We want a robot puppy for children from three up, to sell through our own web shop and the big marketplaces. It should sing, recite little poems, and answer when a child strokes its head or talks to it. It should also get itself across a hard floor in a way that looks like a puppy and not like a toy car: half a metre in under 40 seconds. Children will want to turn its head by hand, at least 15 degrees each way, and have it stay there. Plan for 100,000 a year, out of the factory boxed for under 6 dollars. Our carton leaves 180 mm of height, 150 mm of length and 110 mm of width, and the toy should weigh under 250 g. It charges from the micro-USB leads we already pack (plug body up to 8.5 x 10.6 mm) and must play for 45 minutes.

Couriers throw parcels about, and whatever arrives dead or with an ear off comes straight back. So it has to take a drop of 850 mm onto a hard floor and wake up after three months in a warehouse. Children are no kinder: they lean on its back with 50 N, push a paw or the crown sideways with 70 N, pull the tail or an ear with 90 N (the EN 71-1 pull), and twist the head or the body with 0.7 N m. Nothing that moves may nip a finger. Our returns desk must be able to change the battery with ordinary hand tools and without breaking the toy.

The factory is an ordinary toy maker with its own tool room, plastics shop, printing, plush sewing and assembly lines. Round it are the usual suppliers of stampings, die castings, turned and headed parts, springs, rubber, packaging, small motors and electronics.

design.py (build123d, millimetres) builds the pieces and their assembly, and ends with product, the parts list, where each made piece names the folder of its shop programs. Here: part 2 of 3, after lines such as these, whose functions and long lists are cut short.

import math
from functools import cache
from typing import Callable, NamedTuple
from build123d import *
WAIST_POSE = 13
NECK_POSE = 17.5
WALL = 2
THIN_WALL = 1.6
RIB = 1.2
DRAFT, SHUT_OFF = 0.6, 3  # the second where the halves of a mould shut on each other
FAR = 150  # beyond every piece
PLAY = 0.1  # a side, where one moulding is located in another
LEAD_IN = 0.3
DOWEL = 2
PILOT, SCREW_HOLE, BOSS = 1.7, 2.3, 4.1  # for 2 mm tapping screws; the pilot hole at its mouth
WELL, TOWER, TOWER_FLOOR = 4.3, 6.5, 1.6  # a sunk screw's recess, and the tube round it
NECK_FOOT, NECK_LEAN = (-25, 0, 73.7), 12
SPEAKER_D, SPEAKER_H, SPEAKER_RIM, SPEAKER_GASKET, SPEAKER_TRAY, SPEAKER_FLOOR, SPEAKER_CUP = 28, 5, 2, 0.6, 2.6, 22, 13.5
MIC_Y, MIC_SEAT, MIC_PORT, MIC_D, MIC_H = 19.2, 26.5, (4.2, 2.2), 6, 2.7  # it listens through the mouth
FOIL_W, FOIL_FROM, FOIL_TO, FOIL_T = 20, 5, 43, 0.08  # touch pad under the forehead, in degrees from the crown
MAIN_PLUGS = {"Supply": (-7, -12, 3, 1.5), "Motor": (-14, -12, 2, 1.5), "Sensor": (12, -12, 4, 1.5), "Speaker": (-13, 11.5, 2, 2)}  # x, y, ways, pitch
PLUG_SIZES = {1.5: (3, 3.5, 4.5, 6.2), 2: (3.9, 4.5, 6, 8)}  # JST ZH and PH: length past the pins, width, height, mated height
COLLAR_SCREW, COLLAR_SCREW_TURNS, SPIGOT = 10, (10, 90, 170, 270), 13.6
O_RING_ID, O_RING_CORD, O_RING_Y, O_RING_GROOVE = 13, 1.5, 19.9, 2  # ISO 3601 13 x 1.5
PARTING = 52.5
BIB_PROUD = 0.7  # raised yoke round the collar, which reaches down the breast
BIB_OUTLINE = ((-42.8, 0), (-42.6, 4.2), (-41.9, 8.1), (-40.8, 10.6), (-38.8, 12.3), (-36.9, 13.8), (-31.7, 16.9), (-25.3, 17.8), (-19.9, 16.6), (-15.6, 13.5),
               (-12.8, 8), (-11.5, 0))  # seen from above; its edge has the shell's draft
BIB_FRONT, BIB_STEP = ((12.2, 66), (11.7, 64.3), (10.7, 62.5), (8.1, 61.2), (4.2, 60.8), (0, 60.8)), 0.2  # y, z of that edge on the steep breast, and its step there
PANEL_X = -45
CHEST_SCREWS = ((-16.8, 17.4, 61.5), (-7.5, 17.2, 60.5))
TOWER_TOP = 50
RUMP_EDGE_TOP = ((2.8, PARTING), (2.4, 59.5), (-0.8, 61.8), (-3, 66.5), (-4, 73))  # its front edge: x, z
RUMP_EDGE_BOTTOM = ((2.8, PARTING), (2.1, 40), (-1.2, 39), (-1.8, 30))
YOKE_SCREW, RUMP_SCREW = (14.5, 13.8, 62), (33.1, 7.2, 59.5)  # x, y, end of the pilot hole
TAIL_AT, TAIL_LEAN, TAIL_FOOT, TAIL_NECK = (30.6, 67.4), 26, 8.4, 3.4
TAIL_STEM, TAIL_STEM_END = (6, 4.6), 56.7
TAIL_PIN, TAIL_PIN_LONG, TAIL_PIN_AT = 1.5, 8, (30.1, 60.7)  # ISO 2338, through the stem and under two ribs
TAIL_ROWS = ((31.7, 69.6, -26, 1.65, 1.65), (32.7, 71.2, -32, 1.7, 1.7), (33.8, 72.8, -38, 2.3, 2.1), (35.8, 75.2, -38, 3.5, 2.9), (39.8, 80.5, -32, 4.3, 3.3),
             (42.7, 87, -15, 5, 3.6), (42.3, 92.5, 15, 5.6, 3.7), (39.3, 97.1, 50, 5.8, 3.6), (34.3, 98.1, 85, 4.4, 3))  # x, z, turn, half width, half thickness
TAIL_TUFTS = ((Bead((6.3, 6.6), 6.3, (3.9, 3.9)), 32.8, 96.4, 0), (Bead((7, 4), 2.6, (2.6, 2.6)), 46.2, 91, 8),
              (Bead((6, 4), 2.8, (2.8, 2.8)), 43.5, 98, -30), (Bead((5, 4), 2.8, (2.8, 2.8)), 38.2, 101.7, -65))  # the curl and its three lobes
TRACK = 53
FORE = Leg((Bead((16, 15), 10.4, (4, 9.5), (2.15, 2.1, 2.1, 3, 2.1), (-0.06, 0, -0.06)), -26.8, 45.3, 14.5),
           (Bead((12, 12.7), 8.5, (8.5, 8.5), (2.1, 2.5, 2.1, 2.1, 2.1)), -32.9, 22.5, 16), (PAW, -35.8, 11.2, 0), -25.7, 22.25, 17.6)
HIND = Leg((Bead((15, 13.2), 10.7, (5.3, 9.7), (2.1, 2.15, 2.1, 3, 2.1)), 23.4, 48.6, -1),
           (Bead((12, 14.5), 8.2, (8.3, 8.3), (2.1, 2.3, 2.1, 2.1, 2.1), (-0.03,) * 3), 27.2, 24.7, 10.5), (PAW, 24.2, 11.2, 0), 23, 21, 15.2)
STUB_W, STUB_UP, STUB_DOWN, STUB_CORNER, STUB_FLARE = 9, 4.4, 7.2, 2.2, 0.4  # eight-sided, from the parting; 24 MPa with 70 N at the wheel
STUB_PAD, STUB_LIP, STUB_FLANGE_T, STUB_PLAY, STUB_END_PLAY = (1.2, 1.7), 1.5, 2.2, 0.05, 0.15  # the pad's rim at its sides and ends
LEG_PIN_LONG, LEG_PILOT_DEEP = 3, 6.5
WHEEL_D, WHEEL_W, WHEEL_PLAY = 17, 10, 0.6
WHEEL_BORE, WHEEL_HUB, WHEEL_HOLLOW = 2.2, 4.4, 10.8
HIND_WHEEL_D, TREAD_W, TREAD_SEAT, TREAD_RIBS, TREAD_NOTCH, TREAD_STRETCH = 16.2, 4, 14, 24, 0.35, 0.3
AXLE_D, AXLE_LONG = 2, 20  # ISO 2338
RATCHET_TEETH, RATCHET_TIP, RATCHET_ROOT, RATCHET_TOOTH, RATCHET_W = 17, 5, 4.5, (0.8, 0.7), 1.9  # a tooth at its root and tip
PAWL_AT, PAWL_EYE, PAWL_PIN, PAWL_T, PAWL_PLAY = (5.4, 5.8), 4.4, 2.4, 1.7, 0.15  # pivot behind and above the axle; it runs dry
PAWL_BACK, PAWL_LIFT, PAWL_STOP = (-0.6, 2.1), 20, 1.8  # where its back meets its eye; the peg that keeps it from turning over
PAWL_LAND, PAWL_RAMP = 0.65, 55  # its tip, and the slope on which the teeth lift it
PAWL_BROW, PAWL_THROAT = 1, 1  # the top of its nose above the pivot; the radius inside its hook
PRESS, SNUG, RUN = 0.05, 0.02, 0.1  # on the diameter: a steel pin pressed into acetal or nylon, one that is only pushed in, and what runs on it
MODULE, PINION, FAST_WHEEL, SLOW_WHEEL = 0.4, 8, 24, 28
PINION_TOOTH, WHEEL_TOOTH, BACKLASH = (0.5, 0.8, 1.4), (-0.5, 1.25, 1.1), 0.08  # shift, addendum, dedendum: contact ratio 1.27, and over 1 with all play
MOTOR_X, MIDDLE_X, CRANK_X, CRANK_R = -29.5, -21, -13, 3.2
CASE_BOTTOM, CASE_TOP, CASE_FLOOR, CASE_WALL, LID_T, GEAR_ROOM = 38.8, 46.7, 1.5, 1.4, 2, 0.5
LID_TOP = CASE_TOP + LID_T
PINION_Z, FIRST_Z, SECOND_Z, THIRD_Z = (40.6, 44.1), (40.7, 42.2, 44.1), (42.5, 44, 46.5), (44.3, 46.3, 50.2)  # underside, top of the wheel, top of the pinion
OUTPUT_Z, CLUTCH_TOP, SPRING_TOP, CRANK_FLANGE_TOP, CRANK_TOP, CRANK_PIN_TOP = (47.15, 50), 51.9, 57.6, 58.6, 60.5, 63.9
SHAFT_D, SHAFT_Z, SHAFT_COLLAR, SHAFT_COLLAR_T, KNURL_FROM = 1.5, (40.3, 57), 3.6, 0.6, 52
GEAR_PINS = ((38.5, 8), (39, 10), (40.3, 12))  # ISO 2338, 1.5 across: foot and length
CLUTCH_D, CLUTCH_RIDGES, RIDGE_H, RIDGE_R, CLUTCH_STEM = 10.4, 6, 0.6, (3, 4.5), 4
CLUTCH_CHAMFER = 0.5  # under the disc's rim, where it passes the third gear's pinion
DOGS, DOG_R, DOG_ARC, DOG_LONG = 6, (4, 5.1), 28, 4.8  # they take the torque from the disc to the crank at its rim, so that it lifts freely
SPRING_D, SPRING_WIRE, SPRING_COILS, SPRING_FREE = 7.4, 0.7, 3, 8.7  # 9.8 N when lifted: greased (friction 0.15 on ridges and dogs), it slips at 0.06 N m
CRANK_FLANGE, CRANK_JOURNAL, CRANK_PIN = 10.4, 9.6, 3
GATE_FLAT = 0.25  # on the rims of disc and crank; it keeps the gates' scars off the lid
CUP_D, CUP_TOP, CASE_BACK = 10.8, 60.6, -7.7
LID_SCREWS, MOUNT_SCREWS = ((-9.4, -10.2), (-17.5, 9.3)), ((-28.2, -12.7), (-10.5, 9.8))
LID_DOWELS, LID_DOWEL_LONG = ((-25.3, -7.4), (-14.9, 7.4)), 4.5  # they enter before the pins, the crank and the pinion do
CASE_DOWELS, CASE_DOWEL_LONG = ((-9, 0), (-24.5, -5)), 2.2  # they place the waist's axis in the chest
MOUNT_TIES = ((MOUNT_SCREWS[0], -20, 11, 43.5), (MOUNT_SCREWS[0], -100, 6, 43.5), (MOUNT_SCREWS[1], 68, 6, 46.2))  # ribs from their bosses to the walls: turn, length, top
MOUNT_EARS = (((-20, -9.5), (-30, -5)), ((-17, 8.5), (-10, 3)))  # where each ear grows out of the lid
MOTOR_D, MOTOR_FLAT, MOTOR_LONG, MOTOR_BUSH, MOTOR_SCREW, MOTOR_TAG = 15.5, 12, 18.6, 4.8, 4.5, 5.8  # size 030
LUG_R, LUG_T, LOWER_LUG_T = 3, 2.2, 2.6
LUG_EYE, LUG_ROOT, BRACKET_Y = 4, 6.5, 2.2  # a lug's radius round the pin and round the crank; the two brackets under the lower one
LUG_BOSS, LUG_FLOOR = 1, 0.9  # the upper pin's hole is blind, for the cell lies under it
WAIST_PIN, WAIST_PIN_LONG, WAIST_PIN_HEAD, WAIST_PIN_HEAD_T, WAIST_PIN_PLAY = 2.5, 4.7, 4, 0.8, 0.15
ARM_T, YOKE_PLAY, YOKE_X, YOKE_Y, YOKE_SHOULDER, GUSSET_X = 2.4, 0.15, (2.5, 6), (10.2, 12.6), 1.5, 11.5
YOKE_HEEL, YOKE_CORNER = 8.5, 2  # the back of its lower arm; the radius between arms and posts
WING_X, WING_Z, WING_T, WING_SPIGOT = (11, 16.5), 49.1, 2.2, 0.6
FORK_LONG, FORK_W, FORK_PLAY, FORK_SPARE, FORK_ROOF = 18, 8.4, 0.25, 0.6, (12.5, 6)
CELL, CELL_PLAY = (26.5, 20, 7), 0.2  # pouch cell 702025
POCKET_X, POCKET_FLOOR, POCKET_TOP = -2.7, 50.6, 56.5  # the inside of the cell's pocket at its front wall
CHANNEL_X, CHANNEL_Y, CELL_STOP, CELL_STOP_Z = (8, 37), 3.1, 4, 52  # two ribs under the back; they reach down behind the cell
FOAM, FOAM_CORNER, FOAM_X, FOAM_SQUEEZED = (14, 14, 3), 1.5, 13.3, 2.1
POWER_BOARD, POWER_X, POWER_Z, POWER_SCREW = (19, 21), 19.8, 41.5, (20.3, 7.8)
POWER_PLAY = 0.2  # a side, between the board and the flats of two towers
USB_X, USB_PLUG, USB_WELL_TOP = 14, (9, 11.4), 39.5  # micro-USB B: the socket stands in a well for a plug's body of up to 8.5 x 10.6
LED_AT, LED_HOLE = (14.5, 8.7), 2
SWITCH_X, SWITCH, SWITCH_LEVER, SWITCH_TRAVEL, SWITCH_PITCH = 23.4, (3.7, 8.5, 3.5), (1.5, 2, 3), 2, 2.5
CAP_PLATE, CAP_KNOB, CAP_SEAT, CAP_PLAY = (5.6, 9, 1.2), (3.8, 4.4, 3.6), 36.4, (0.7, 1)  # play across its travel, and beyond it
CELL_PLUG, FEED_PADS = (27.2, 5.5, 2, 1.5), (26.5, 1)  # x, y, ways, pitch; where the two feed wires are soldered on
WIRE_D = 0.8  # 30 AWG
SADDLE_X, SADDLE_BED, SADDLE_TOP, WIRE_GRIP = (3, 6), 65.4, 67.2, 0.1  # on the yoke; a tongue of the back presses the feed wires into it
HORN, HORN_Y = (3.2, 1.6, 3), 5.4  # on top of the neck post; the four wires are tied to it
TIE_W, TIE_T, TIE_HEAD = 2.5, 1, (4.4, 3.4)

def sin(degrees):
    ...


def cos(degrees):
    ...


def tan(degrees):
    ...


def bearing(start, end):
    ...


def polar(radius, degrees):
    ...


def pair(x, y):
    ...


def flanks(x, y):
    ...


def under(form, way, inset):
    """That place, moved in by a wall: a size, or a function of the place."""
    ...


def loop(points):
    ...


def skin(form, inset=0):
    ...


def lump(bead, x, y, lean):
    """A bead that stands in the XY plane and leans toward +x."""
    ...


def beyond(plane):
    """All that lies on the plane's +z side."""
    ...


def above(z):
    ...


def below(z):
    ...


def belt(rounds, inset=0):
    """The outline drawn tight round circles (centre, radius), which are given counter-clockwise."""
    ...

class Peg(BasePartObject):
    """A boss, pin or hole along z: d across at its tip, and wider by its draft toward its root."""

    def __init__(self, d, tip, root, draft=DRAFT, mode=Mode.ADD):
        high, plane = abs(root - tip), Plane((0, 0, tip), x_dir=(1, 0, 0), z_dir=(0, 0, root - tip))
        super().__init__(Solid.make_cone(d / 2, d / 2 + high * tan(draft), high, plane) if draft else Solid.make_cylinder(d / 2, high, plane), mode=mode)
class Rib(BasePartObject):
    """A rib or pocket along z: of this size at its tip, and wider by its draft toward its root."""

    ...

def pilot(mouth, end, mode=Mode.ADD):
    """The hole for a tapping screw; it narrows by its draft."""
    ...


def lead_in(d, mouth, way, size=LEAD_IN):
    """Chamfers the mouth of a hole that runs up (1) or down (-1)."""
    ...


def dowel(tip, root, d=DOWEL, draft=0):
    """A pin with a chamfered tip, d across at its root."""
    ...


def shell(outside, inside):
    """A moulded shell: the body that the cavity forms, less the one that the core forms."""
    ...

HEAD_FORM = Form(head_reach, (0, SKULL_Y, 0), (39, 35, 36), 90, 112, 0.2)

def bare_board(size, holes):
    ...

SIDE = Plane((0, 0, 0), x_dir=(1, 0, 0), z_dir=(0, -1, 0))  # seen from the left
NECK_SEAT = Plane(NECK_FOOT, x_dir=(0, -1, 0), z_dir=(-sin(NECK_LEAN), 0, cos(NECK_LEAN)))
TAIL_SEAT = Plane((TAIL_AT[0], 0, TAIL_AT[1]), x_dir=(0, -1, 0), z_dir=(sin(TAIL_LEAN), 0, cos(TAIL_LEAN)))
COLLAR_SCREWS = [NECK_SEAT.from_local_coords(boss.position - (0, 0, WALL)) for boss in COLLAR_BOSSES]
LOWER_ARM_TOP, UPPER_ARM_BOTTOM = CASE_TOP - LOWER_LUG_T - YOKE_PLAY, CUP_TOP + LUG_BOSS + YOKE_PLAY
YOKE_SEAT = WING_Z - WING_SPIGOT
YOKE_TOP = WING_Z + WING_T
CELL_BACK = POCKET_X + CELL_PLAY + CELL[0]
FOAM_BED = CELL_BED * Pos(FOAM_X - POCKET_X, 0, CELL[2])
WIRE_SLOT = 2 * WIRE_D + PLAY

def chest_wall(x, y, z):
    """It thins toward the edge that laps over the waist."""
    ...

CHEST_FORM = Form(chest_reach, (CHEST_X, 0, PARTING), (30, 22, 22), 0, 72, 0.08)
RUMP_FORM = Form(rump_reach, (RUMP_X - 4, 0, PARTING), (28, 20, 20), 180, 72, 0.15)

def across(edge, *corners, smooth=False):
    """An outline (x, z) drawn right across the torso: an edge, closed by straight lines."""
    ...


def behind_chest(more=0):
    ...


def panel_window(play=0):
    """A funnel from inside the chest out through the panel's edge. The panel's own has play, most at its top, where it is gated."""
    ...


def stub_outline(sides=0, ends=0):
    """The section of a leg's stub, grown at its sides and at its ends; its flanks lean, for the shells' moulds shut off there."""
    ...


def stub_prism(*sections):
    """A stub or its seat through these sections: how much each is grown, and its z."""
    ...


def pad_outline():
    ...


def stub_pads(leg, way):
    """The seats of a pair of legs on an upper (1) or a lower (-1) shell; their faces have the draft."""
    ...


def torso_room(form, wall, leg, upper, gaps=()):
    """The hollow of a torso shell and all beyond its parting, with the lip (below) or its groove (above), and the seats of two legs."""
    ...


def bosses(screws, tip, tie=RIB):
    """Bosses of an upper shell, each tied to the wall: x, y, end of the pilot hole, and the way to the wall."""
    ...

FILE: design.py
def towers(screws, top=TOWER_TOP):
    """Tubes of a lower shell round its sunk screws, each joined to the wall."""
    with BuildPart() as tubes:
        for x, y, _, turn in screws:
            with Locations(Location((x, y), turn), Location((x, -y), -turn)):
                Peg(TOWER, top, PARTING - 25)
                with Locations((3, 0)):
                    Rib(6, TOWER - 1, top, PARTING - 25)
    return tubes.solids()


def wells(screws, seat):
    with BuildPart() as holes:
        for x, y, *_ in screws:
            with Locations(*flanks(x, y)):
                Peg(WELL, seat, PARTING - 25)
                Peg(SCREW_HOLE, TOWER_TOP + 1, seat, 0)
    return holes.solids()


CHEST_FIXINGS = [(*screw, 90) for screw in CHEST_SCREWS]
YOKE_FIXING, RUMP_FIXING = (*YOKE_SCREW, 100), (*RUMP_SCREW, 22)
CHEST_GAPS = ((-50, FORE.stub), (-5, 30))  # no lip at the panel and along the thin edge
SCREW_SEAT, YOKE_SCREW_SEAT = TOWER_TOP - TOWER_FLOOR, YOKE_SEAT - RIB


def bib():
    line = [*BIB_OUTLINE, *((x, -y) for x, y in BIB_OUTLINE[-2:0:-1])]
    x0, foot, high = NECK_FOOT[0], PARTING + 2.5, 25
    narrower = 1 - high * tan(DRAFT + 0.2) / max(y for _, y in line)
    ends = [Wire([Edge.make_spline([(x0 + (x - x0) * share, y * share, z) for x, y in line], periodic=True)]) for share, z in ((1, foot), (narrower, foot + high))]
    front = [(NECK_FOOT[0], y, z) for y, z in (*BIB_FRONT, *((-y, z) for y, z in BIB_FRONT[-2::-1]))]
    breast = Solid.extrude(Face(Wire([Edge.make_spline(front), Edge.make_line(front[-1], front[0])])), (PANEL_X, 0, 0))
    return [Solid.make_loft(ends, ruled=True) & skin(CHEST_FORM, -BIB_PROUD), breast & Pos(-BIB_STEP, 0) * skin(CHEST_FORM)]


def chest_outside(way):
    with BuildPart() as chest:
        add([skin(CHEST_FORM), *stub_pads(FORE, way)])
        if way > 0:
            add(bib())
        add([behind_chest(), beyond(NECK_SEAT)], mode=Mode.SUBTRACT)
    return chest.part


@cache
def upper_chest_outside():
    with BuildPart() as holes:  # for the collar
        add(Solid.make_cone(SPIGOT / 2 + PLAY - 3 * tan(NECK_LEAN + 1), SPIGOT / 2 + PLAY + tan(NECK_LEAN + 1), 4, NECK_SEAT.offset(-3)))
        with Locations(*[(p.X - tan(NECK_LEAN), p.Y, p.Z) for p in COLLAR_SCREWS]):
            Peg(SCREW_HOLE + 0.3, -1, 4, 0)
    return chest_outside(1).cut(*holes.solids())


@cache
def upper_chest_inside():
    with BuildPart() as room:
        add(torso_room(CHEST_FORM, chest_wall, FORE, True, CHEST_GAPS))
        add([beyond(NECK_SEAT.offset(-WALL)), behind_chest(1) & above(PARTING), *bosses(CHEST_FIXINGS, TOWER_TOP)], mode=Mode.SUBTRACT)
        add(panel_window())
    return room.part


def make_upper_chest_shell():
    return shell(upper_chest_outside(), upper_chest_inside())


@cache
def lower_chest_outside():
    return chest_outside(-1).cut(*wells(CHEST_FIXINGS, SCREW_SEAT))


@cache
def lower_chest_inside():
    with BuildPart() as mounts:  # of the gearbox
        with Locations((MOTOR_X + 1, 0), CASE_DOWELS[0]):  # from wall to wall
            Rib(RIB, 30, CASE_BOTTOM, PARTING - 25)
        for at, turn, long, top in MOUNT_TIES:
            with Locations(Location(at, turn) * Pos(long / 2, 0)):
                Rib(long, THIN_WALL, top, PARTING - 25)
        with Locations(*MOUNT_SCREWS):
            Peg(BOSS, CASE_TOP, PARTING - 25)
            pilot(CASE_TOP, CASE_TOP - 7.5, Mode.SUBTRACT)
        with Locations(*CASE_DOWELS):
            Peg(BOSS + 0.4, CASE_BOTTOM, PARTING - 25)
            Peg(DOWEL + PLAY, PARTING - 25, CASE_BOTTOM, 0, mode=Mode.SUBTRACT)
            lead_in(DOWEL + PLAY, CASE_BOTTOM, -1)
    with BuildPart() as room:
        add(torso_room(CHEST_FORM, chest_wall, FORE, False, CHEST_GAPS))
        add(panel_window())
        add([behind_chest(1) & below(PARTING), *towers(CHEST_FIXINGS), *mounts.solids()], mode=Mode.SUBTRACT)
    return room.part


def make_lower_chest_shell():
    return shell(lower_chest_outside(), lower_chest_inside())


@cache
def panel_outside():
    with BuildPart() as panel:
        add(skin(CHEST_FORM))
        add(panel_window(-PLAY / 2), mode=Mode.INTERSECT)
    return panel.part


def panel_inside():
    return skin(CHEST_FORM, chest_wall)


def make_chest_panel():
    return shell(panel_outside(), panel_inside())


def rump_outside(way):
    with BuildPart() as rump:
        add([skin(RUMP_FORM), *stub_pads(HIND, way)])
    return rump.part


def before_rump(edge):
    return across(edge, (-30, edge[-1][1]), (-30, PARTING))


RUMP_GAPS = ((-30, 5), (YOKE_SCREW[0] - 3, HIND.stub))  # no lip along the front edge and at the yoke's wings


@cache
def upper_rump_outside():
    with BuildPart() as rump:
        add(rump_outside(1))
        add(beyond(TAIL_SEAT), mode=Mode.SUBTRACT)
        with BuildSketch(Plane.XY.offset(TAIL_PIN_AT[1] + TAIL_PIN)):  # for the tail's stem
            with Locations((TAIL_PIN_AT[0], 0)):
                SlotOverall(*TAIL_STEM)
        extrude(amount=10, taper=-DRAFT, mode=Mode.SUBTRACT)
    return rump.part


@cache
def upper_rump_inside():
    with BuildPart() as ribs:
        stop, pad = CELL_BACK + CELL_PLAY, FOAM_BED.position.Z + FOAM_SQUEEZED
        with Locations(*flanks(sum(CHANNEL_X) / 2, CHANNEL_Y)):  # they press on the cell's pad and shut its pocket; the feed wires run between them
            Rib(CHANNEL_X[1] - CHANNEL_X[0], RIB - 0.1, CELL_STOP_Z, PARTING + 25)
        with BuildSketch(SIDE):
            Polygon((0, PARTING - 5), (stop + 0.6, PARTING - 5), (stop + 0.6, CELL_STOP_Z), (stop, CELL_STOP_Z + 1), (stop - 0.1, pad), (0, pad), align=None)
            Polygon((stop + CELL_STOP - 0.1, PARTING - 5), (FAR, PARTING - 5), (FAR, pad), (stop + CELL_STOP, pad), align=None)
            with Locations((TAIL_PIN_AT[0], TAIL_PIN_AT[1] - 2)):  # the tail's pin bears in these notches
                SlotCenterToCenter(4, TAIL_PIN + PLAY, rotation=90)
        extrude(amount=2 * CHANNEL_Y, both=True, mode=Mode.SUBTRACT)
        with Locations((sum(SADDLE_X) / 2, 0)):  # tongue over the saddle
            Rib(SADDLE_X[1] - SADDLE_X[0] - 0.4, WIRE_SLOT - 3 * PLAY, SADDLE_BED + WIRE_D - WIRE_GRIP, PARTING + 25)
        with Locations(*flanks(sum(YOKE_X) / 2, YOKE_Y[0] / 2)):  # they steady the yoke
            Rib(YOKE_X[1] - YOKE_X[0], RIB, UPPER_ARM_BOTTOM + ARM_T + PLAY, PARTING + 25)
    with BuildPart() as room:
        add(torso_room(RUMP_FORM, WALL, HIND, True, RUMP_GAPS))
        add(before_rump(RUMP_EDGE_TOP))
        add([*ribs.solids(), *bosses([YOKE_FIXING], YOKE_TOP, BOSS - 0.4), *bosses([RUMP_FIXING], TOWER_TOP)], mode=Mode.SUBTRACT)
    return room.part


def make_upper_rump_shell():
    return shell(upper_rump_outside(), upper_rump_inside())


@cache
def lower_rump_outside():
    with BuildPart() as openings:  # for the USB plug, the switch and the charge light
        with Locations((USB_X, 0)):
            Rib(*USB_PLUG, USB_WELL_TOP + 0.5, PARTING - 25)
        with Locations((SWITCH_X, 0)):
            Rib(CAP_KNOB[0] + CAP_PLAY[0], CAP_KNOB[1] + SWITCH_TRAVEL + CAP_PLAY[1], CAP_SEAT + 0.5, PARTING - 25)
        with Locations(LED_AT):
            Peg(LED_HOLE, USB_WELL_TOP + 0.5, PARTING - 25)
    return rump_outside(-1).cut(*openings.solids(), *wells([YOKE_FIXING], YOKE_SCREW_SEAT), *wells([RUMP_FIXING], SCREW_SEAT))


@cache
def lower_rump_inside():
    floor = PARTING - 25
    with BuildPart() as fittings:
        add([*towers([YOKE_FIXING], WING_Z), *towers([RUMP_FIXING])])
        with Locations((POWER_X, 0)):  # flats let the power board down between the towers
            Rib(POWER_BOARD[0], POWER_BOARD[1] + 2 * POWER_PLAY, POWER_Z - LEAD_IN, WING_Z + 1, mode=Mode.SUBTRACT)
        with Locations((sum(YOKE_X) / 2, 0)):
            Rib(RIB, YOKE_Y[0], LOWER_ARM_TOP - ARM_T - PLAY, floor)
        with Locations((USB_X, 0)):
            Rib(USB_PLUG[0] + 2 * RIB, USB_PLUG[1] + 2 * RIB, USB_WELL_TOP, floor)
        with Locations(LED_AT):  # a white tube leads the charge light out
            Rib(LED_HOLE + 2 * RIB, LED_HOLE + 3 * RIB, USB_WELL_TOP, floor)
        with Locations((SWITCH_X - 0.5, 0)):
            Rib(CAP_PLATE[0] + 3, CAP_PLATE[1] + SWITCH_TRAVEL + CAP_PLAY[1] + 0.6, CAP_SEAT, floor)
        with Locations(*flanks(*POWER_SCREW)):
            Peg(BOSS, POWER_Z, floor)
            pilot(POWER_Z, POWER_Z - 5.4, Mode.SUBTRACT)
    with BuildPart() as room:
        add(torso_room(RUMP_FORM, WALL, HIND, False, RUMP_GAPS))
        add(before_rump(RUMP_EDGE_BOTTOM))
        with Locations((SWITCH_X, 0)):  # the switch cap slides here
            Rib(CAP_PLATE[0] + CAP_PLAY[0], CAP_PLATE[1] + SWITCH_TRAVEL + CAP_PLAY[1], CAP_SEAT, POWER_Z)
        add(fittings.solids(), mode=Mode.SUBTRACT)
        with Locations(*flanks(*YOKE_SCREW[:2])):  # sockets of the yoke, and room for its wings
            Peg(BOSS + 2 * PLAY, YOKE_SEAT, WING_Z + 1)
            Peg(BOSS + RIB, WING_Z, PARTING + 1)
    return room.part


def make_lower_rump_shell():
    return shell(lower_rump_outside(), lower_rump_inside())


def make_tail():
    """Its x is the product's and its y is the height; it parts at z = 0."""
    seat = Plane((*TAIL_AT, 0), x_dir=(0, 0, 1), z_dir=(sin(TAIL_LEAN), cos(TAIL_LEAN), 0))
    sections = [loop([Vector(x, y, thick * sin(t)) + Vector(*polar(wide * cos(t), turn), 0) for t in range(0, 360, 30)]) for x, y, turn, wide, thick in TAIL_ROWS]
    with BuildPart() as tail:
        add(Solid.make_loft(sections))
        add([skin(lump(*tuft)) for tuft in TAIL_TUFTS])
        with BuildSketch(Plane(seat.origin, x_dir=(cos(TAIL_LEAN), -sin(TAIL_LEAN), 0), z_dir=(0, 0, 1))):  # flared foot
            with BuildLine():
                flare = ThreePointArc((TAIL_FOOT / 2, 0.7), (TAIL_NECK * 0.85, 1.7), (TAIL_NECK / 2 - 0.2, 3.6))
                Polyline(flare @ 1, (0, 3.6), (0, 0), (TAIL_FOOT / 2, 0), flare @ 0)
            make_face()
        revolve(axis=Axis(seat.origin, seat.z_dir))
        with BuildPart(mode=Mode.PRIVATE) as stem:
            with BuildSketch(Plane.XZ.offset(-TAIL_STEM_END)):
                with Locations((TAIL_PIN_AT[0], 0)):
                    SlotOverall(*TAIL_STEM)
            extrude(amount=-15)
            chamfer(stem.edges().group_by(Axis.Y)[0], 2 * LEAD_IN)
            add(beyond(seat.offset(0.3)), mode=Mode.SUBTRACT)
        add(stem.part)
        with Locations(TAIL_PIN_AT):
            Hole((TAIL_PIN - PLAY) / 2)
    return tail.part


def make_power_board():
    return bare_board(POWER_BOARD, flanks(POWER_SCREW[0] - POWER_X, POWER_SCREW[1]))


def make_switch_cap():
    with BuildPart() as cap:
        with BuildSketch():
            RectangleRounded(*CAP_PLATE[:2], 1.2)
        extrude(amount=CAP_PLATE[2])
        Rib(*CAP_KNOB[:2], -CAP_KNOB[2], 0)
        fillet(cap.edges().group_by(Axis.Z)[0], 0.6)
        Rib(SWITCH_LEVER[0] + PLAY, SWITCH_LEVER[1] + PLAY, -1.8, CAP_PLATE[2], mode=Mode.SUBTRACT)
    return cap.part


def make_foam_pad():
    with BuildPart() as pad:
        with BuildSketch():
            RectangleRounded(*FOAM[:2], FOAM_CORNER)
        extrude(amount=FOAM[2])
    return pad.part


# ======== Legs

def leg_forms(leg):
    return [lump(*bead) for bead in (leg.thigh, leg.shank, leg.paw)]


def axle_at(leg):
    return leg.paw[1], WHEEL_D / 2


def leg_screw_at(leg):
    return leg.stub, PARTING + (STUB_UP - STUB_DOWN) / 2


def pawl_at(leg):
    return leg.paw[1] + PAWL_AT[0], WHEEL_D / 2 + PAWL_AT[1]


def pawl_stop_at(leg):
    """The peg stands clear of the pawl's back by the pawl's lift."""
    nose = Vector(-PAWL_AT[0], PAWL_BROW)
    along = (Vector(PAWL_BACK) - nose).normalized()
    centre = (nose + along * 1.1 + along.rotate(Axis.Z, 90) * PAWL_STOP / 2).rotate(Axis.Z, -PAWL_LIFT)
    return centre + pawl_at(leg)


RATCHET_FACE = -WHEEL_W / 2 - RATCHET_W


@cache
def leg_beads(leg, inset=0):
    first, *others = [skin(form, inset) for form in leg_forms(leg)]
    return first.fuse(*others)


@cache
def leg_room(leg):
    """The hollow of a leg, with the well of its wheel."""
    with BuildPart() as well:
        with BuildSketch(Plane.XZ):
            Circle(WHEEL_D / 2 + WHEEL_PLAY)
            Rectangle(WHEEL_D, WHEEL_W + 0.8, align=(Align.MIN, Align.CENTER), mode=Mode.INTERSECT)
        revolve(axis=Axis.Z)
        Peg(2 * RATCHET_TIP + 1, RATCHET_FACE - 0.2, 0, 0)
        with Locations((0, -RATCHET_TIP)):
            Rib(2 * RATCHET_TIP + 1, 2 * RATCHET_TIP, RATCHET_FACE - 0.2, 0, 0)
    return leg_beads(leg, THIN_WALL) + Pos(*axle_at(leg)) * well.part


@cache
def outer_leg_inside(leg):
    with BuildPart() as posts:
        with Locations(leg_screw_at(leg)):
            Peg(BOSS, 0, 15)
            pilot(0, LEG_PILOT_DEEP, Mode.SUBTRACT)
        with Locations(leg.shank[1:3]):
            Peg(BOSS, 0, 15)
            Peg(DOWEL + RUN, LEG_PILOT_DEEP, 0, 0, mode=Mode.SUBTRACT)
        with Locations(axle_at(leg)):
            Peg(BOSS, WHEEL_W / 2 + 0.2, 15)
    with BuildPart() as room:
        add([leg_room(leg), below(0)])
        add(posts.solids(), mode=Mode.SUBTRACT)
        with Locations(axle_at(leg)):
            Peg(AXLE_D + RUN, AXLE_LONG / 2 + 0.15, 0, 0)
    return room.part


@cache
def inner_leg_outside(leg):
    seat, flange = leg.seat - TRACK / 2, leg.flange - TRACK / 2
    root = seat + STUB_PLAY
    with BuildPart() as stub:  # between a pad and a flange
        extrude(Pos(0, 0, root) * pad_outline(), amount=0.5 - root, dir=(0, 0, 1), taper=-DRAFT)
        add(stub_prism((0, flange - 1), (0, root - STUB_FLARE), (STUB_FLARE, root)))
        extrude(Pos(0, 0, flange - STUB_FLANGE_T) * stub_outline(-PLAY, STUB_LIP), amount=STUB_FLANGE_T - STUB_END_PLAY, dir=(0, 0, 1))
    with BuildPart() as half:
        add([leg_beads(leg), Pos(leg.stub, PARTING) * stub.part])
        with Locations(leg_screw_at(leg)):
            Peg(WELL, -TOWER_FLOOR, -15, mode=Mode.SUBTRACT)
            Peg(SCREW_HOLE, 1, -TOWER_FLOOR, 0, mode=Mode.SUBTRACT)
    return half.part


@cache
def inner_leg_inside(leg):
    with BuildPart() as posts:
        with Locations(leg_screw_at(leg)):  # crossed ribs spread the stub's load
            Peg(TOWER, 0, -15)
            Rib(30, RIB, 0, -15)
            Rib(RIB, 24, 0, -15)
        with Locations(leg.shank[1:3]):
            Peg(BOSS - 0.7, 0, -15)
            Peg(DOWEL, LEG_PIN_LONG, 0, 0)
        chamfer(posts.edges().group_by(Axis.Z)[-1], 0.3)
        with Locations(axle_at(leg)):
            Peg(BOSS, RATCHET_FACE - 0.2, -15)
        with Locations(pawl_at(leg)):
            Peg(PAWL_EYE - 0.8, RATCHET_FACE - 0.2, -15)
            Peg(PAWL_PIN, -WHEEL_W / 2 - 0.3, RATCHET_FACE - 0.2, 0)
        with Locations(pawl_stop_at(leg)):
            Peg(PAWL_STOP, -WHEEL_W / 2 - 0.35, -15)
    with BuildPart() as room:
        add([leg_room(leg), above(0)])
        add(posts.solids(), mode=Mode.SUBTRACT)
        with Locations(axle_at(leg)):
            Peg(AXLE_D - SNUG, -AXLE_LONG / 2 - 0.15, 0, 0)
    return room.part


@cache
def make_left_fore_outer_half():
    return shell(leg_beads(FORE), outer_leg_inside(FORE))


@cache
def make_left_fore_inner_half():
    return shell(inner_leg_outside(FORE), inner_leg_inside(FORE))


@cache
def make_left_hind_outer_half():
    return shell(leg_beads(HIND), outer_leg_inside(HIND))


@cache
def make_left_hind_inner_half():
    return shell(inner_leg_outside(HIND), inner_leg_inside(HIND))


def make_right_fore_outer_half():
    return mirror(make_left_fore_outer_half(), about=Plane.XY)


def make_right_fore_inner_half():
    return mirror(make_left_fore_inner_half(), about=Plane.XY)


def make_right_hind_outer_half():
    return mirror(make_left_hind_outer_half(), about=Plane.XY)


def make_right_hind_inner_half():
    return mirror(make_left_hind_inner_half(), about=Plane.XY)


RATCHET_TURN = 90 + math.degrees(math.asin((RATCHET_TOOTH[0] / 2 + 0.05) / RATCHET_ROOT))  # a tooth stands just before the pawl

def ball_wheel(d, groove):
    with BuildPart() as wheel:
        with BuildSketch(Plane.XZ):
            Circle(d / 2)
            Rectangle(d, WHEEL_W, align=(Align.MIN, Align.CENTER), mode=Mode.INTERSECT)
            if groove:
                with Locations((TREAD_SEAT / 2, 0)):
                    Rectangle(d, TREAD_W, align=(Align.MIN, Align.CENTER), mode=Mode.SUBTRACT)
        revolve(axis=Axis.Z)
        Peg(WHEEL_HOLLOW, THIN_WALL - WHEEL_W / 2, WHEEL_W / 2, mode=Mode.SUBTRACT)  # hollow, hub and ratchet
        Peg(WHEEL_HUB, WHEEL_W / 2, THIN_WALL - WHEEL_W / 2)
        with BuildSketch(Plane.XY.offset(-WHEEL_W / 2)):
            Circle(RATCHET_ROOT)
            with PolarLocations(0, RATCHET_TEETH, RATCHET_TURN):
                foot, tip = flanks(RATCHET_ROOT - 0.05, RATCHET_TOOTH[0] / 2), flanks(RATCHET_TIP, RATCHET_TOOTH[1] / 2)
                Polygon(*foot, *tip[::-1], align=None)
        extrude(amount=-RATCHET_W)
        Hole(WHEEL_BORE / 2)
    return wheel.part


def make_fore_wheel():
    return ball_wheel(WHEEL_D, False)


def make_hind_wheel():
    return ball_wheel(HIND_WHEEL_D, True)


def make_tread():
    with BuildPart() as tread:
        with BuildSketch(Plane.XZ):
            Circle(WHEEL_D / 2)
            with Locations(((TREAD_SEAT - TREAD_STRETCH) / 2, 0)):
                Rectangle(WHEEL_D, TREAD_W, align=(Align.MIN, Align.CENTER), mode=Mode.INTERSECT)
        revolve(axis=Axis.Z)
        with PolarLocations(WHEEL_D / 2 + 0.6 - TREAD_NOTCH, TREAD_RIBS, 180 / TREAD_RIBS):
            Cylinder(0.6, TREAD_W, mode=Mode.SUBTRACT)
    return tread.part


def make_pawl():
    """Its weight lays it on the ratchet, so that the wheel only rolls forward."""
    nose, tip, ramp = -PAWL_AT[0], RATCHET_ROOT - PAWL_AT[1] + 0.01, RATCHET_TIP - RATCHET_ROOT + 0.3
    throat = (nose + PAWL_LAND + ramp / tan(PAWL_RAMP), tip + ramp)
    with BuildPart() as pawl:
        with BuildSketch() as outline:
            Circle(PAWL_EYE / 2)
            Polygon((nose, tip), (nose + PAWL_LAND, tip), throat, (-1.9, -0.6), (0, 0), PAWL_BACK, (nose, PAWL_BROW), align=None)
            fillet(outline.vertices().sort_by_distance(throat)[0], PAWL_THROAT)
            Circle((PAWL_PIN + PAWL_PLAY) / 2, mode=Mode.SUBTRACT)
        extrude(amount=PAWL_T / 2, both=True)
    return pawl.part


# ======== Drive, all of it

def between(first, second, from_first, from_second, side):
    """The place at these distances from two places on the x axis."""
    run = (from_first ** 2 - from_second ** 2 + (second - first) ** 2) / (2 * (second - first))
    return first + run, side * math.sqrt(from_first ** 2 - run ** 2)


FAST_SPAN, SLOW_SPAN = MODULE * (PINION + FAST_WHEEL) / 2, MODULE * (PINION + SLOW_WHEEL) / 2
MOTOR_AT, SECOND_AT, CRANK_AT = (MOTOR_X, 0), (MIDDLE_X, 0), (CRANK_X, 0)
FIRST_AT, THIRD_AT = between(MOTOR_X, MIDDLE_X, FAST_SPAN, FAST_SPAN, 1), between(MIDDLE_X, CRANK_X, SLOW_SPAN, SLOW_SPAN, -1)
GEARS_AT = (FIRST_AT, SECOND_AT, THIRD_AT)
FAST_TIP, SLOW_TIP, PINION_TIP = (MODULE * (count / 2 + sum(tooth[:2])) for count, tooth in ((FAST_WHEEL, WHEEL_TOOTH), (SLOW_WHEEL, WHEEL_TOOTH), (PINION, PINION_TOOTH)))
MOTOR_TOP = LID_TOP + MOTOR_LONG
HOOD, WHEEL_HOOD, PINION_HOOD = THIRD_Z[2] + 2 * PLAY, 2 * (SLOW_TIP + GEAR_ROOM), 2 * (PINION_TIP + GEAR_ROOM)  # room in the lid for the last stage
PIN_TOPS = [foot + long + 0.3 for foot, long in GEAR_PINS]


def teeth(count):
    """Involute teeth of 20 degrees, one of them on +x; the pinions are shifted out and the wheels in, and the slow wheels have full round roots."""
    shift, addendum, dedendum = PINION_TOOTH if count == PINION else WHEEL_TOOTH
    pitch = MODULE * count / 2
    base, tip, root = pitch * cos(20), pitch + MODULE * (shift + addendum), pitch + MODULE * (shift - dedendum)

    def involute(radius):
        angle = math.acos(min(base / radius, 1))
        return math.degrees(math.tan(angle) - angle)

    half = math.degrees((MODULE * (math.pi / 2 + 2 * shift * tan(20)) - BACKLASH / 2) / (2 * pitch)) + involute(pitch)
    flank = [(r, half - involute(r)) for r in (root, base, 0.6 * base + 0.4 * tip, tip)]
    edges = []
    for k in range(count):
        rise, fall = ([polar(r, 360 * k / count + way * angle) for r, angle in flank] for way in (-1, 1))
        edges += [Edge.make_three_point_arc(*rise[1:]), Edge.make_line(rise[3], fall[3]), Edge.make_three_point_arc(*fall[:0:-1])]
        foot, next_flank = (polar(r, 360 * (k + 1) / count - half) for r in (root, base))
        if count == SLOW_WHEEL:
            edges.append(Edge.make_three_point_arc(fall[1], polar(root, 360 * (k + 0.5) / count), next_flank))
        else:
            edges += [Edge.make_line(fall[1], fall[0]), Edge.make_line(fall[0], foot), Edge.make_line(foot, next_flank)]
    return Face(Wire(edges))


def pinion_teeth(high, leading):
    """A pinion from z = 0 up; its teeth are chamfered at the end that enters the mesh."""
    with BuildPart() as pinion:
        extrude(teeth(PINION), amount=high, dir=(0, 0, 1))
        Peg(2 * (PINION_TIP - LEAD_IN), leading, high - leading, 45, mode=Mode.INTERSECT)
    return pinion.part


def make_motor_pinion():
    with BuildPart() as pinion:
        add(pinion_teeth(PINION_Z[1] - PINION_Z[0], 0))
        Hole((SHAFT_D - PRESS) / 2)
    return pinion.part


def compound_gear(count, levels):
    high = levels[2] - levels[0]
    with BuildPart() as gear:
        extrude(teeth(count), amount=levels[1] - levels[0], dir=(0, 0, 1))
        add(pinion_teeth(high, high))
        Hole((SHAFT_D + RUN) / 2)
        lead_in(SHAFT_D + RUN, 0, 1)
    return gear.part


def make_first_gear():
    return compound_gear(FAST_WHEEL, FIRST_Z)


def make_second_gear():
    return compound_gear(FAST_WHEEL, SECOND_Z)


def make_third_gear():
    return compound_gear(SLOW_WHEEL, THIRD_Z)


def ridges(z, more=0):
    """The clutch's teeth, with flanks of 45 degrees."""
    with BuildPart() as tooth:
        with BuildSketch(Plane.YZ.offset(RIDGE_R[0] - more)):
            Polygon((-RIDGE_H - 0.4, z), (RIDGE_H + 0.4, z), (0.4, z + RIDGE_H), (-0.4, z + RIDGE_H), align=None)
        extrude(amount=RIDGE_R[1] - RIDGE_R[0] + 5 * more)
    return tooth.part


def make_output_gear():
    high = OUTPUT_Z[1] - OUTPUT_Z[0]
    with BuildPart() as gear:
        extrude(teeth(SLOW_WHEEL), amount=high, dir=(0, 0, 1))
        with PolarLocations(0, CLUTCH_RIDGES):
            add(ridges(high))
        Hole((SHAFT_D + RUN) / 2)
        lead_in(SHAFT_D + RUN, 0, 1)
    return gear.part


def dog(root, way):
    """One that stands up (1) or hangs down (-1); its point finds the gap between two others."""
    tip, long = root + way * DOG_LONG, DOG_LONG
    with BuildPart() as prong:
        with BuildSketch(Plane.XY.offset(root)):
            Polygon(*(polar(DOG_R[k], side * DOG_ARC / 2) for k, side in ((0, -1), (1, -1), (1, 1), (0, 1))), align=None)
        extrude(amount=way * long, taper=DRAFT)
        with BuildSketch(Plane.YZ):
            Polygon((-long, root), (long, root), (PLAY, tip), (-PLAY, tip), align=None)
        extrude(amount=CLUTCH_D, mode=Mode.INTERSECT)
    return prong.part


def make_clutch_disc():
    high = CLUTCH_TOP - OUTPUT_Z[1]
    with BuildPart() as disc:
        Peg(CLUTCH_D, high, 0, 0)
        chamfer(disc.edges().group_by(Axis.Z)[0], CLUTCH_CHAMFER)
        with Locations((0, CLUTCH_D / 2)):
            Rib(CLUTCH_D, 2 * GATE_FLAT, high, 0, 0, mode=Mode.SUBTRACT)
        Hole(CLUTCH_STEM / 2 + PLAY)
        lead_in(CLUTCH_STEM + 2 * PLAY, high, -1)
        with PolarLocations(0, CLUTCH_RIDGES):
            add(ridges(0, 2 * PLAY), mode=Mode.SUBTRACT)
        with PolarLocations(0, DOGS):
            add(dog(high, 1))
    return disc.part


def make_clutch_spring():
    with BuildPart() as spring:
        with BuildSketch():
            Circle(SPRING_D / 2)
            Circle(SPRING_D / 2 - SPRING_WIRE, mode=Mode.SUBTRACT)
        extrude(amount=SPRING_TOP - CLUTCH_TOP)
    return spring.part


def make_crank():
    """Its z = 0 is the spring's seat."""
    foot = OUTPUT_Z[1] + 2 * PLAY - SPRING_TOP
    with BuildPart() as crank:
        Peg(CRANK_FLANGE, CRANK_FLANGE_TOP - SPRING_TOP, 0, 0)
        with Locations((-CRANK_FLANGE / 2, 0)):
            Rib(2 * GATE_FLAT, CRANK_FLANGE, CRANK_FLANGE_TOP - SPRING_TOP, 0, 0, mode=Mode.SUBTRACT)
        dowel(CRANK_TOP - SPRING_TOP, 0, CRANK_JOURNAL)
        with Locations((CRANK_R, 0)):
            dowel(CRANK_PIN_TOP - SPRING_TOP, 0, CRANK_PIN)
        Peg(CLUTCH_STEM, foot, 0)  # it centres the clutch disc
        chamfer(crank.edges().group_by(Axis.Z)[0], LEAD_IN)
        with PolarLocations(0, DOGS, 180 / DOGS):
            add(dog(0, -1))
        Peg(SHAFT_D - PRESS, SHAFT_Z[1] - SPRING_TOP, foot, 0, mode=Mode.SUBTRACT)  # pressed on until the shaft's end seats
        lead_in(SHAFT_D - PRESS, foot, 1)
    return crank.part


def make_output_shaft():
    """Its z = 0 is the lower end; the upper end is knurled into the crank."""
    collar = OUTPUT_Z[0] - SHAFT_Z[0]
    with BuildPart() as shaft:
        Peg(SHAFT_D, SHAFT_Z[1] - SHAFT_Z[0], 0, 0)
        chamfer(shaft.edges().filter_by(GeomType.CIRCLE), 0.3)
        Peg(SHAFT_COLLAR, collar, collar - SHAFT_COLLAR_T, 0)
    return shaft.part


def make_waist_pin():
    """Its z = 0 is the underside of its head; below that it is knurled into the yoke, and its plain end is the journal."""
    with BuildPart() as pin:
        Peg(WAIST_PIN, -WAIST_PIN_LONG, 0, 0)
        Peg(WAIST_PIN_HEAD, WAIST_PIN_HEAD_T, 0, 0)
        chamfer([pin.edges().filter_by(GeomType.CIRCLE).sort_by(Axis.Z)[k] for k in (0, -1)], 0.3)
    return pin.part


CASE_ROUNDS = [((MOTOR_X, -MOTOR_SCREW), PINION_TIP + 0.3 + CASE_WALL), (THIRD_AT, SLOW_TIP + GEAR_ROOM + CASE_WALL), (LID_SCREWS[0], BOSS / 2 + 0.4),
               ((CASE_BACK, 0), 1 + CASE_WALL + 0.3), (LID_SCREWS[1], BOSS / 2 + 0.4), (FIRST_AT, FAST_TIP + GEAR_ROOM + CASE_WALL),
               ((MOTOR_X, MOTOR_SCREW), PINION_TIP + 0.3 + CASE_WALL)]


def lug():
    """From the gearbox back to the waist axis."""
    return belt([((0, 0), LUG_EYE), (CRANK_AT, LUG_ROOT)])


def make_gear_case():
    floor = CASE_BOTTOM + CASE_FLOOR
    with BuildPart() as rest:  # under the second gear, cut back for the first
        with Locations(SECOND_AT):
            Peg(BOSS, SECOND_Z[0] - PLAY, floor)
        with Locations(FIRST_AT):
            Peg(2 * (FAST_TIP + 2 * PLAY), SECOND_Z[0], floor, 0, mode=Mode.SUBTRACT)
    with BuildPart() as case:
        extrude(Pos(0, 0, CASE_TOP) * belt(CASE_ROUNDS), amount=CASE_BOTTOM - CASE_TOP, taper=DRAFT)
        extrude(Pos(0, 0, CASE_TOP) * lug(), amount=-LOWER_LUG_T)
        with BuildSketch(SIDE.offset(BRACKET_Y), SIDE.offset(-BRACKET_Y)):  # brackets under the lug, up to the yoke's arm
            Polygon((CASE_BACK - 2, CASE_BOTTOM + 1), (CASE_BACK + 2, CASE_BOTTOM + 1), (-LUG_R - 0.5, CASE_TOP - LOWER_LUG_T - 1), (-LUG_R - 0.4, CASE_TOP),
                    (CASE_BACK - 2, CASE_TOP), align=None)
        extrude(amount=RIB, both=True)
        extrude(Pos(0, 0, CASE_TOP) * belt(CASE_ROUNDS, CASE_WALL), amount=floor - CASE_TOP, taper=DRAFT, mode=Mode.SUBTRACT)
        add(rest.part)
        rests = {FIRST_AT: FIRST_Z[0] - PLAY, SECOND_AT: SECOND_Z[0] - PLAY, THIRD_AT: THIRD_Z[0] - PLAY, CRANK_AT: SECOND_Z[1]}
        for at in (FIRST_AT, THIRD_AT, CRANK_AT):
            with Locations(at):
                Peg(BOSS - 0.4, rests[at], floor)
        with Locations(*LID_SCREWS, *LID_DOWELS):
            Peg(BOSS, CASE_TOP, floor)
        with Locations(*LID_SCREWS):
            pilot(CASE_TOP, floor, Mode.SUBTRACT)
        with Locations(*LID_DOWELS):
            Peg(DOWEL + PLAY - 2 * (CASE_TOP - floor) * tan(DRAFT), floor, CASE_TOP, mode=Mode.SUBTRACT)
            lead_in(DOWEL + PLAY, CASE_TOP, -1)
        for at, (foot, _) in zip(GEARS_AT[:2], GEAR_PINS):
            with Locations(at):
                Peg(BOSS - 0.4, foot - 1, CASE_BOTTOM)
        with Locations(*CASE_DOWELS):
            dowel(CASE_BOTTOM - CASE_DOWEL_LONG, CASE_BOTTOM)
        for at, d, foot in (*((at, SHAFT_D - SNUG, foot) for at, (foot, _) in zip(GEARS_AT, GEAR_PINS)), (CRANK_AT, SHAFT_D + RUN, SHAFT_Z[0])):
            with Locations(at):
                Peg(d, foot, CASE_TOP, 0, mode=Mode.SUBTRACT)
                lead_in(d, rests[at], -1)
        Peg(WAIST_PIN + WAIST_PIN_PLAY, CASE_TOP, CASE_TOP - LOWER_LUG_T, 0, mode=Mode.SUBTRACT)
    return case.part


def make_gear_lid():
    with BuildPart() as upper_lug:  # its underside has draft for a slide
        extrude(Pos(0, 0, CUP_TOP) * lug(), amount=-2 * LUG_T)
        split(bisect_by=Plane((LUG_EYE, 0, CUP_TOP - LUG_T), z_dir=(-sin(DRAFT), 0, cos(DRAFT))))
    with BuildPart() as lid:
        extrude(Pos(0, 0, CASE_TOP) * belt(CASE_ROUNDS), amount=LID_T)
        for screw, roots in zip(MOUNT_SCREWS, MOUNT_EARS):
            extrude(Pos(0, 0, CASE_TOP) * belt([(at, BOSS / 2 + 0.3) for at in (screw, *roots)]), amount=LID_T)
        with Locations(CRANK_AT):  # hood over the output gear, and cup over the clutch
            Peg(WHEEL_HOOD + 2 * CASE_WALL, HOOD + CASE_FLOOR, CASE_TOP)
            Peg(CUP_D + 2 * CASE_WALL, CUP_TOP, HOOD)
        add(upper_lug.part)
        with Locations(THIRD_AT):
            Peg(PINION_HOOD + 2 * RIB, HOOD + CASE_FLOOR, CASE_TOP)
        for at, top in zip(GEARS_AT[1:], PIN_TOPS[1:]):
            with Locations(at):
                Peg(BOSS - 0.4, top + 1, CASE_TOP)
        with Locations(FIRST_AT):
            Peg(BOSS - 0.7, FIRST_Z[2] + 2 * PLAY, CASE_TOP)
        with Locations(CRANK_AT):
            Peg(WHEEL_HOOD, HOOD, CASE_TOP, mode=Mode.SUBTRACT)
            Peg(CUP_D, CRANK_FLANGE_TOP + 2 * PLAY, HOOD, mode=Mode.SUBTRACT)
            lead_in(CUP_D, HOOD, 1, 2 * LEAD_IN)
            Peg(CRANK_JOURNAL + 2 * PLAY, CUP_TOP, CASE_TOP, 0, mode=Mode.SUBTRACT)
        with Locations(THIRD_AT):
            Peg(PINION_HOOD, HOOD, CASE_TOP, mode=Mode.SUBTRACT)
        for at, top, face in zip(GEARS_AT, PIN_TOPS, (FIRST_Z[2] + 2 * PLAY, CASE_TOP, HOOD)):
            with Locations(at):
                Peg(SHAFT_D + RUN, top, face, 0, mode=Mode.SUBTRACT)
                lead_in(SHAFT_D + RUN, face, 1)
        with Locations(*LID_DOWELS):
            dowel(CASE_TOP - LID_DOWEL_LONG, CASE_TOP, draft=DRAFT)
        with Locations(MOTOR_AT):
            Peg(MOTOR_BUSH + PLAY, LID_TOP, CASE_TOP, 0, mode=Mode.SUBTRACT)
            with Locations(*flanks(0, MOTOR_SCREW)):
                Peg(1.8, LID_TOP, CASE_TOP, 0, mode=Mode.SUBTRACT)
        with Locations(*LID_SCREWS, *MOUNT_SCREWS):
            Peg(SCREW_HOLE, LID_TOP, CASE_TOP, 0, mode=Mode.SUBTRACT)
        Peg(2 * LUG_R - 0.4, CUP_TOP + LUG_BOSS, CUP_TOP, 0)
        Peg(WAIST_PIN + WAIST_PIN_PLAY, CUP_TOP + LUG_BOSS, CUP_TOP - LUG_T + LUG_FLOOR, 0, mode=Mode.SUBTRACT)
    return lid.part


def yoke_window(front):
    """The room between the yoke's arms, from this x to the rear, toward which it widens."""
    ends = [(x, YOKE_Y[0] + (x - POCKET_X) * tan(DRAFT)) for x in (front, FAR / 3)]
    levels = (LOWER_ARM_TOP, UPPER_ARM_BOTTOM)
    frames = [Wire.make_polygon([(x, -y, levels[0]), (x, y, levels[0]), (x, y, levels[1]), (x, -y, levels[1])]) for x, y in ends]
    return Solid.make_loft([frame.fillet_2d(YOKE_CORNER, frame.vertices()) for frame in frames], ruled=True)


def make_waist_yoke():
    """A frame with a pocket for the cell, which turns on the gearbox's lugs; the crank pin runs in its roofed fork."""
    (front, back), (inner, outer) = YOKE_X, YOKE_Y
    bottom, top = LOWER_ARM_TOP - ARM_T, UPPER_ARM_BOTTOM + ARM_T
    draft = (top - YOKE_TOP) * tan(DRAFT)
    with BuildSketch() as arm:
        Circle(LUG_R)
        Polygon((-1.5, -LUG_R + 0.5), (front, -inner), (back, -inner), (back, inner), (front, inner), (-1.5, LUG_R - 0.5), align=None)
        Circle((WAIST_PIN - PRESS) / 2, mode=Mode.SUBTRACT)
    with BuildSketch() as fork:
        Polygon((-FORK_LONG, -FORK_W / 2), (front, -inner), (back, -inner), (back, inner), (front, inner), (-FORK_LONG, FORK_W / 2), align=None)
        with Locations((-FORK_LONG, 0)):
            SlotCenterToCenter(2 * (FORK_LONG + CRANK_X + CRANK_R + FORK_SPARE), CRANK_PIN + FORK_PLAY, mode=Mode.SUBTRACT)
        chamfer(fork.vertices().group_by(Axis.X)[0], 0.5)
        Circle((WAIST_PIN - PRESS) / 2, mode=Mode.SUBTRACT)
    with BuildPart() as arms:  # they run into the posts with round corners
        extrude(Pos(0, 0, bottom) * arm.sketch, amount=ARM_T + YOKE_CORNER)
        extrude(Pos(0, 0, top) * fork.sketch, amount=-ARM_T - YOKE_CORNER)
        add(yoke_window(-FORK_LONG - 1), mode=Mode.SUBTRACT)
    with BuildPart() as yoke:
        for end, rear in ((bottom, YOKE_HEEL), (top, back)):  # the window leaves two posts of this, gusseted to the wings
            levels = ((end, front, rear, 0), (YOKE_TOP, front - draft, GUSSET_X, draft))
            add(Solid.make_loft([Wire.make_rect(x1 - x0, 2 * (outer + more), Plane(((x0 + x1) / 2, 0, z))) for z, x0, x1, more in levels], ruled=True))
        for end in (0, -1):
            chamfer(yoke.edges().group_by(Axis.Z)[end].filter_by(lambda edge: abs(edge.center().Y) > outer - PLAY), YOKE_SHOULDER)
        with BuildSketch(Plane.XY.offset(POCKET_TOP)):  # the pocket before the posts
            with Locations((POCKET_X - RIB, 0)):
                RectangleRounded(back - POCKET_X, 2 * (inner + RIB + PLAY), RIB, align=(Align.MIN, Align.CENTER))
        extrude(amount=WING_Z - POCKET_TOP, taper=DRAFT)
        with Locations(((CELL_BACK + front + 1) / 2, 0)):  # and behind them
            Rib(CELL_BACK - front - 1, 2 * (inner + RIB + PLAY), POCKET_TOP, WING_Z)
        for side in (1, -1):  # wings, clamped between the rump's shells
            rounds = [*(((x, side * (inner + 1)), 1) for x in WING_X), ((YOKE_SCREW[0], side * YOKE_SCREW[1]), BOSS / 2 + PLAY)]
            extrude(Pos(0, 0, WING_Z) * belt(rounds[::side]), amount=WING_T)
        add(yoke_window(POCKET_X), mode=Mode.SUBTRACT)
        with BuildSketch(SIDE):  # its floor
            end = CELL_BACK - 0.5
            thinner = (end - POCKET_X) * tan(DRAFT)
            Polygon((POCKET_X, WING_Z), (end, WING_Z + thinner), (end, POCKET_FLOOR - thinner), (POCKET_X, POCKET_FLOOR), align=None)
        extrude(amount=inner + RIB / 2, both=True)
        add(arms.part)
        with Locations((FORK_ROOF[0] / 2 - FORK_LONG, 0)):  # the roof keeps the wires off the crank pin
            Rib(*FORK_ROOF, top + RIB, top, 0)
        with Locations((sum(SADDLE_X) / 2, 0)):  # saddle of the feed wires
            Rib(SADDLE_X[1] - SADDLE_X[0], WIRE_SLOT + 2 * RIB, SADDLE_TOP, top, 0)
            Rib(2 * back, WIRE_SLOT, SADDLE_BED, SADDLE_TOP, 3, mode=Mode.SUBTRACT)
        for face, way in ((top, -1), (bottom, 1)):
            lead_in(WAIST_PIN - PRESS, face, way)
        with Locations(*flanks(*YOKE_SCREW[:2])):
            Peg(BOSS, YOKE_SEAT, WING_Z, 0)
            Peg(SCREW_HOLE, YOKE_TOP, YOKE_SEAT, 0, mode=Mode.SUBTRACT)
    return yoke.part


# ======== Bought parts

UP, DOWN = (Align.CENTER, Align.CENTER, Align.MIN), (Align.CENTER, Align.CENTER, Align.MAX)


def pan_screw(d, long, head, head_high, point, point_d):
    with BuildPart() as screw:
        with BuildSketch(Plane.XZ):
            with BuildLine():
                crown = RadiusArc((head / 2, 0.5 * head_high), (0.32 * head, head_high), -head_high)
                Polyline(crown @ 1, (0, head_high), (0, -long), (point_d / 2, -long), (d / 2, point - long), (d / 2, 0), (head / 2, 0), crown @ 0)
            make_face()
        revolve(axis=Axis.Z)
        with Locations((0, 0, 0.45 * head_high)):  # cross recess
            Box(0.55 * head, 0.25 * d, head_high, align=UP, mode=Mode.SUBTRACT)
            Box(0.25 * d, 0.55 * head, head_high, align=UP, mode=Mode.SUBTRACT)
    return screw.part


def make_tapping_screw(long):
    return pan_screw(2, long, 3.8, 1.66, 1.6, 0.4)


def make_motor_screw():
    return pan_screw(1.6, 4, 3.2, 1.3, 0.2, 1.2)


def make_pin(d, long):
    with BuildPart() as pin:
        Cylinder(d / 2, long, align=UP)
        chamfer(pin.edges().filter_by(GeomType.CIRCLE), d / 10)
    return pin.part


def make_o_ring():
    with BuildPart() as seal:
        Torus((O_RING_ID + O_RING_CORD) / 2, O_RING_CORD / 2)
    return seal.part


def make_motor():
    """Its z = 0 is the face that is screwed down."""
    with BuildPart() as motor:
        with BuildSketch():
            Circle(MOTOR_D / 2)
            Rectangle(MOTOR_FLAT, MOTOR_D, mode=Mode.INTERSECT)
        extrude(amount=MOTOR_LONG)
        chamfer(motor.faces().filter_by(Axis.Z).edges(), 0.3)
        Cylinder(MOTOR_BUSH / 2, 1.2, align=DOWN)
        with Locations((0, 0, MOTOR_LONG)):
            Cylinder(2, 0.6, align=UP)
            with Locations(*flanks(0, MOTOR_TAG)):
                Box(1.5, 0.3, 1.6, align=UP)
        with Locations(*flanks(0, MOTOR_SCREW)):
            Peg(1.6, 2.5, 0, 0, mode=Mode.SUBTRACT)
        Peg(SHAFT_D + RUN / 2, MOTOR_LONG - 1, -2, 0, mode=Mode.SUBTRACT)
    return motor.part


def make_motor_shaft():
    with BuildPart() as shaft:
        Peg(SHAFT_D, PINION_Z[0] - LID_TOP, MOTOR_LONG - 1.05, 0)
        chamfer(shaft.edges().group_by(Axis.Z)[0], 0.3)
    return shaft.part


def make_cell():
    """Its protection board and its leads are at +x."""
    long, wide, thick = CELL
    with BuildPart() as cell:
        with Locations((-2.25, 0, thick / 2)):
            Box(long - 4.5, wide, thick)
        fillet(cell.edges().filter_by(Axis.X), 0.3 * thick)
        fillet(cell.faces().sort_by(Axis.X)[0].edges(), 0.12 * thick)
        with Locations((long / 2 - 2.25, 0, thick / 2)):
            Box(4.5, wide - 1.5, 3.6)
    return cell.part


def make_speaker():
    """The front of its gasket is z = 0, and its magnet lies toward -z."""
    r, land = SPEAKER_D / 2, SPEAKER_D / 2 - SPEAKER_RIM
    with BuildPart() as speaker:
        with BuildSketch(Plane.XZ):
            with BuildLine():
                dome = ThreePointArc((4.8, -1.8), (2.4, -0.85), (0, -0.55))
                Polyline(dome @ 1, (0, -SPEAKER_H), (SPEAKER_CUP / 2, -SPEAKER_H), (SPEAKER_CUP / 2, -SPEAKER_TRAY - 0.5), (SPEAKER_FLOOR / 2 + 0.4, -SPEAKER_TRAY - 0.5),
                         (land - 0.3, -SPEAKER_GASKET - 0.5), (r, -SPEAKER_GASKET - 0.5), (r, 0), (land, 0), (land, -0.35), (land - 2.8, -0.35), dome @ 0)
            make_face()
        revolve(axis=Axis.Z)
        with Locations((0, -(SPEAKER_FLOOR + SPEAKER_CUP) / 4, -SPEAKER_TRAY - 0.5)):  # terminals
            Box(5.1, 3.6, 0.8, align=DOWN)
    return speaker.part


def make_microphone():
    with BuildPart() as microphone:
        Cylinder(MIC_D / 2, MIC_H, align=DOWN)
        fillet(microphone.edges().filter_by(GeomType.CIRCLE), 0.2)
        with Locations(*[(x, y, -MIC_H) for x, y in pair(1.1, 0)]):
            Cylinder(0.65, 0.2, align=DOWN)
    return microphone.part


def foil_point(x, degrees):
    return Vector(under(HEAD_FORM, (x, 37 * cos(degrees), 37 * sin(degrees)), WALL + 0.06))


def make_touch_foil():
    rows = [[foil_point(FOIL_W * (k / 6 - 0.5), FOIL_FROM + (FOIL_TO - FOIL_FROM) * n / 6) for k in range(7)] for n in range(7)]
    middle = (FOIL_FROM + FOIL_TO) / 2
    return Solid.extrude(Face(Shell.make_loft([Wire([Edge.make_spline(row)]) for row in rows]).face().wrapped), (0, -FOIL_T * cos(middle), -FOIL_T * sin(middle)))


CONNECTORS = {**MAIN_PLUGS, "Cell": CELL_PLUG}


def make_socket(name):
    ways, pitch = CONNECTORS[name][2:]
    past, wide, high, _ = PLUG_SIZES[pitch]
    with BuildPart() as socket:
        Box((ways - 1) * pitch + past, wide, high, align=UP)
        with Locations((0, 0, 1.2)):
            Box((ways - 1) * pitch + past - 1, wide - 1, high, align=UP, mode=Mode.SUBTRACT)
            with Locations((0, wide / 2)):  # keyway
                Box(pitch, 2, high, align=UP, mode=Mode.SUBTRACT)
    return socket.part


def make_plug(name):
    ways, pitch = CONNECTORS[name][2:]
    past, wide, high, mated = PLUG_SIZES[pitch]
    with BuildPart() as plug:
        with Locations((0, 0, 1.2)):
            Box((ways - 1) * pitch + past - 1 + PRESS, wide - 1, high - 1.2, align=UP)  # its ends grip in the socket
            with Locations((0, wide / 4)):  # key
                Box(pitch, wide / 2, high - 1.2, align=UP)
        with Locations((0, 0, high)):
            Box((ways - 1) * pitch + past, wide - 0.5, mated - high, align=UP)
    return plug.part


def make_cable_tie():
    """Drawn tight round the horn and the four wires that lie side by side on it, with its tail cut off."""
    wide, deep = HORN[0], HORN[1] + WIRE_D
    with BuildPart() as tie:
        with BuildSketch():
            RectangleRounded(wide + 2 * TIE_T, deep + 2 * TIE_T, WIRE_D / 2 + TIE_T)
            with Locations((0, deep / 2 + TIE_HEAD[1] / 2 + 0.2)):
                RectangleRounded(*TIE_HEAD, 0.5)
            RectangleRounded(wide, deep, WIRE_D / 2, mode=Mode.SUBTRACT)
        extrude(amount=TIE_W)
    return tie.part


def make_switch():
    """It hangs under its board, whose face is z = 0."""
    with BuildPart() as switch:
        Box(*SWITCH, align=DOWN)
        with Locations((0, 0, -SWITCH[2])):
            Box(SWITCH_LEVER[0] + 0.2, SWITCH_LEVER[1] + SWITCH_TRAVEL, 2, mode=Mode.SUBTRACT)
    return switch.part


def make_switch_lever():
    with BuildPart() as lever:
        with Locations((0, 0, 0.95 - SWITCH[2])):
            Box(*SWITCH_LEVER[:2], SWITCH_LEVER[2] + 0.95, align=DOWN)
    return lever.part


# ======== Places

def meshed(at, angle, count, other, other_count):
    """The angle of the gear at `other` whose teeth fall between those of the gear at `at`."""
    way = bearing(at, other)
    return way + 180 + (180 - (angle - way) * count) / other_count


FRONT = Location()
REAR = Rot(0, 0, WAIST_POSE)
NECK = NECK_SEAT.location
HEAD = NECK * Rot(0, 0, NECK_POSE) * Rot(90, 0, 0)
FLIP = Rot(180, 0, 0)
FORK_REACH = -CRANK_X * cos(WAIST_POSE) + math.sqrt(CRANK_R ** 2 - (CRANK_X * sin(WAIST_POSE)) ** 2)
CRANK_PIN_AT = polar(-FORK_REACH, WAIST_POSE)
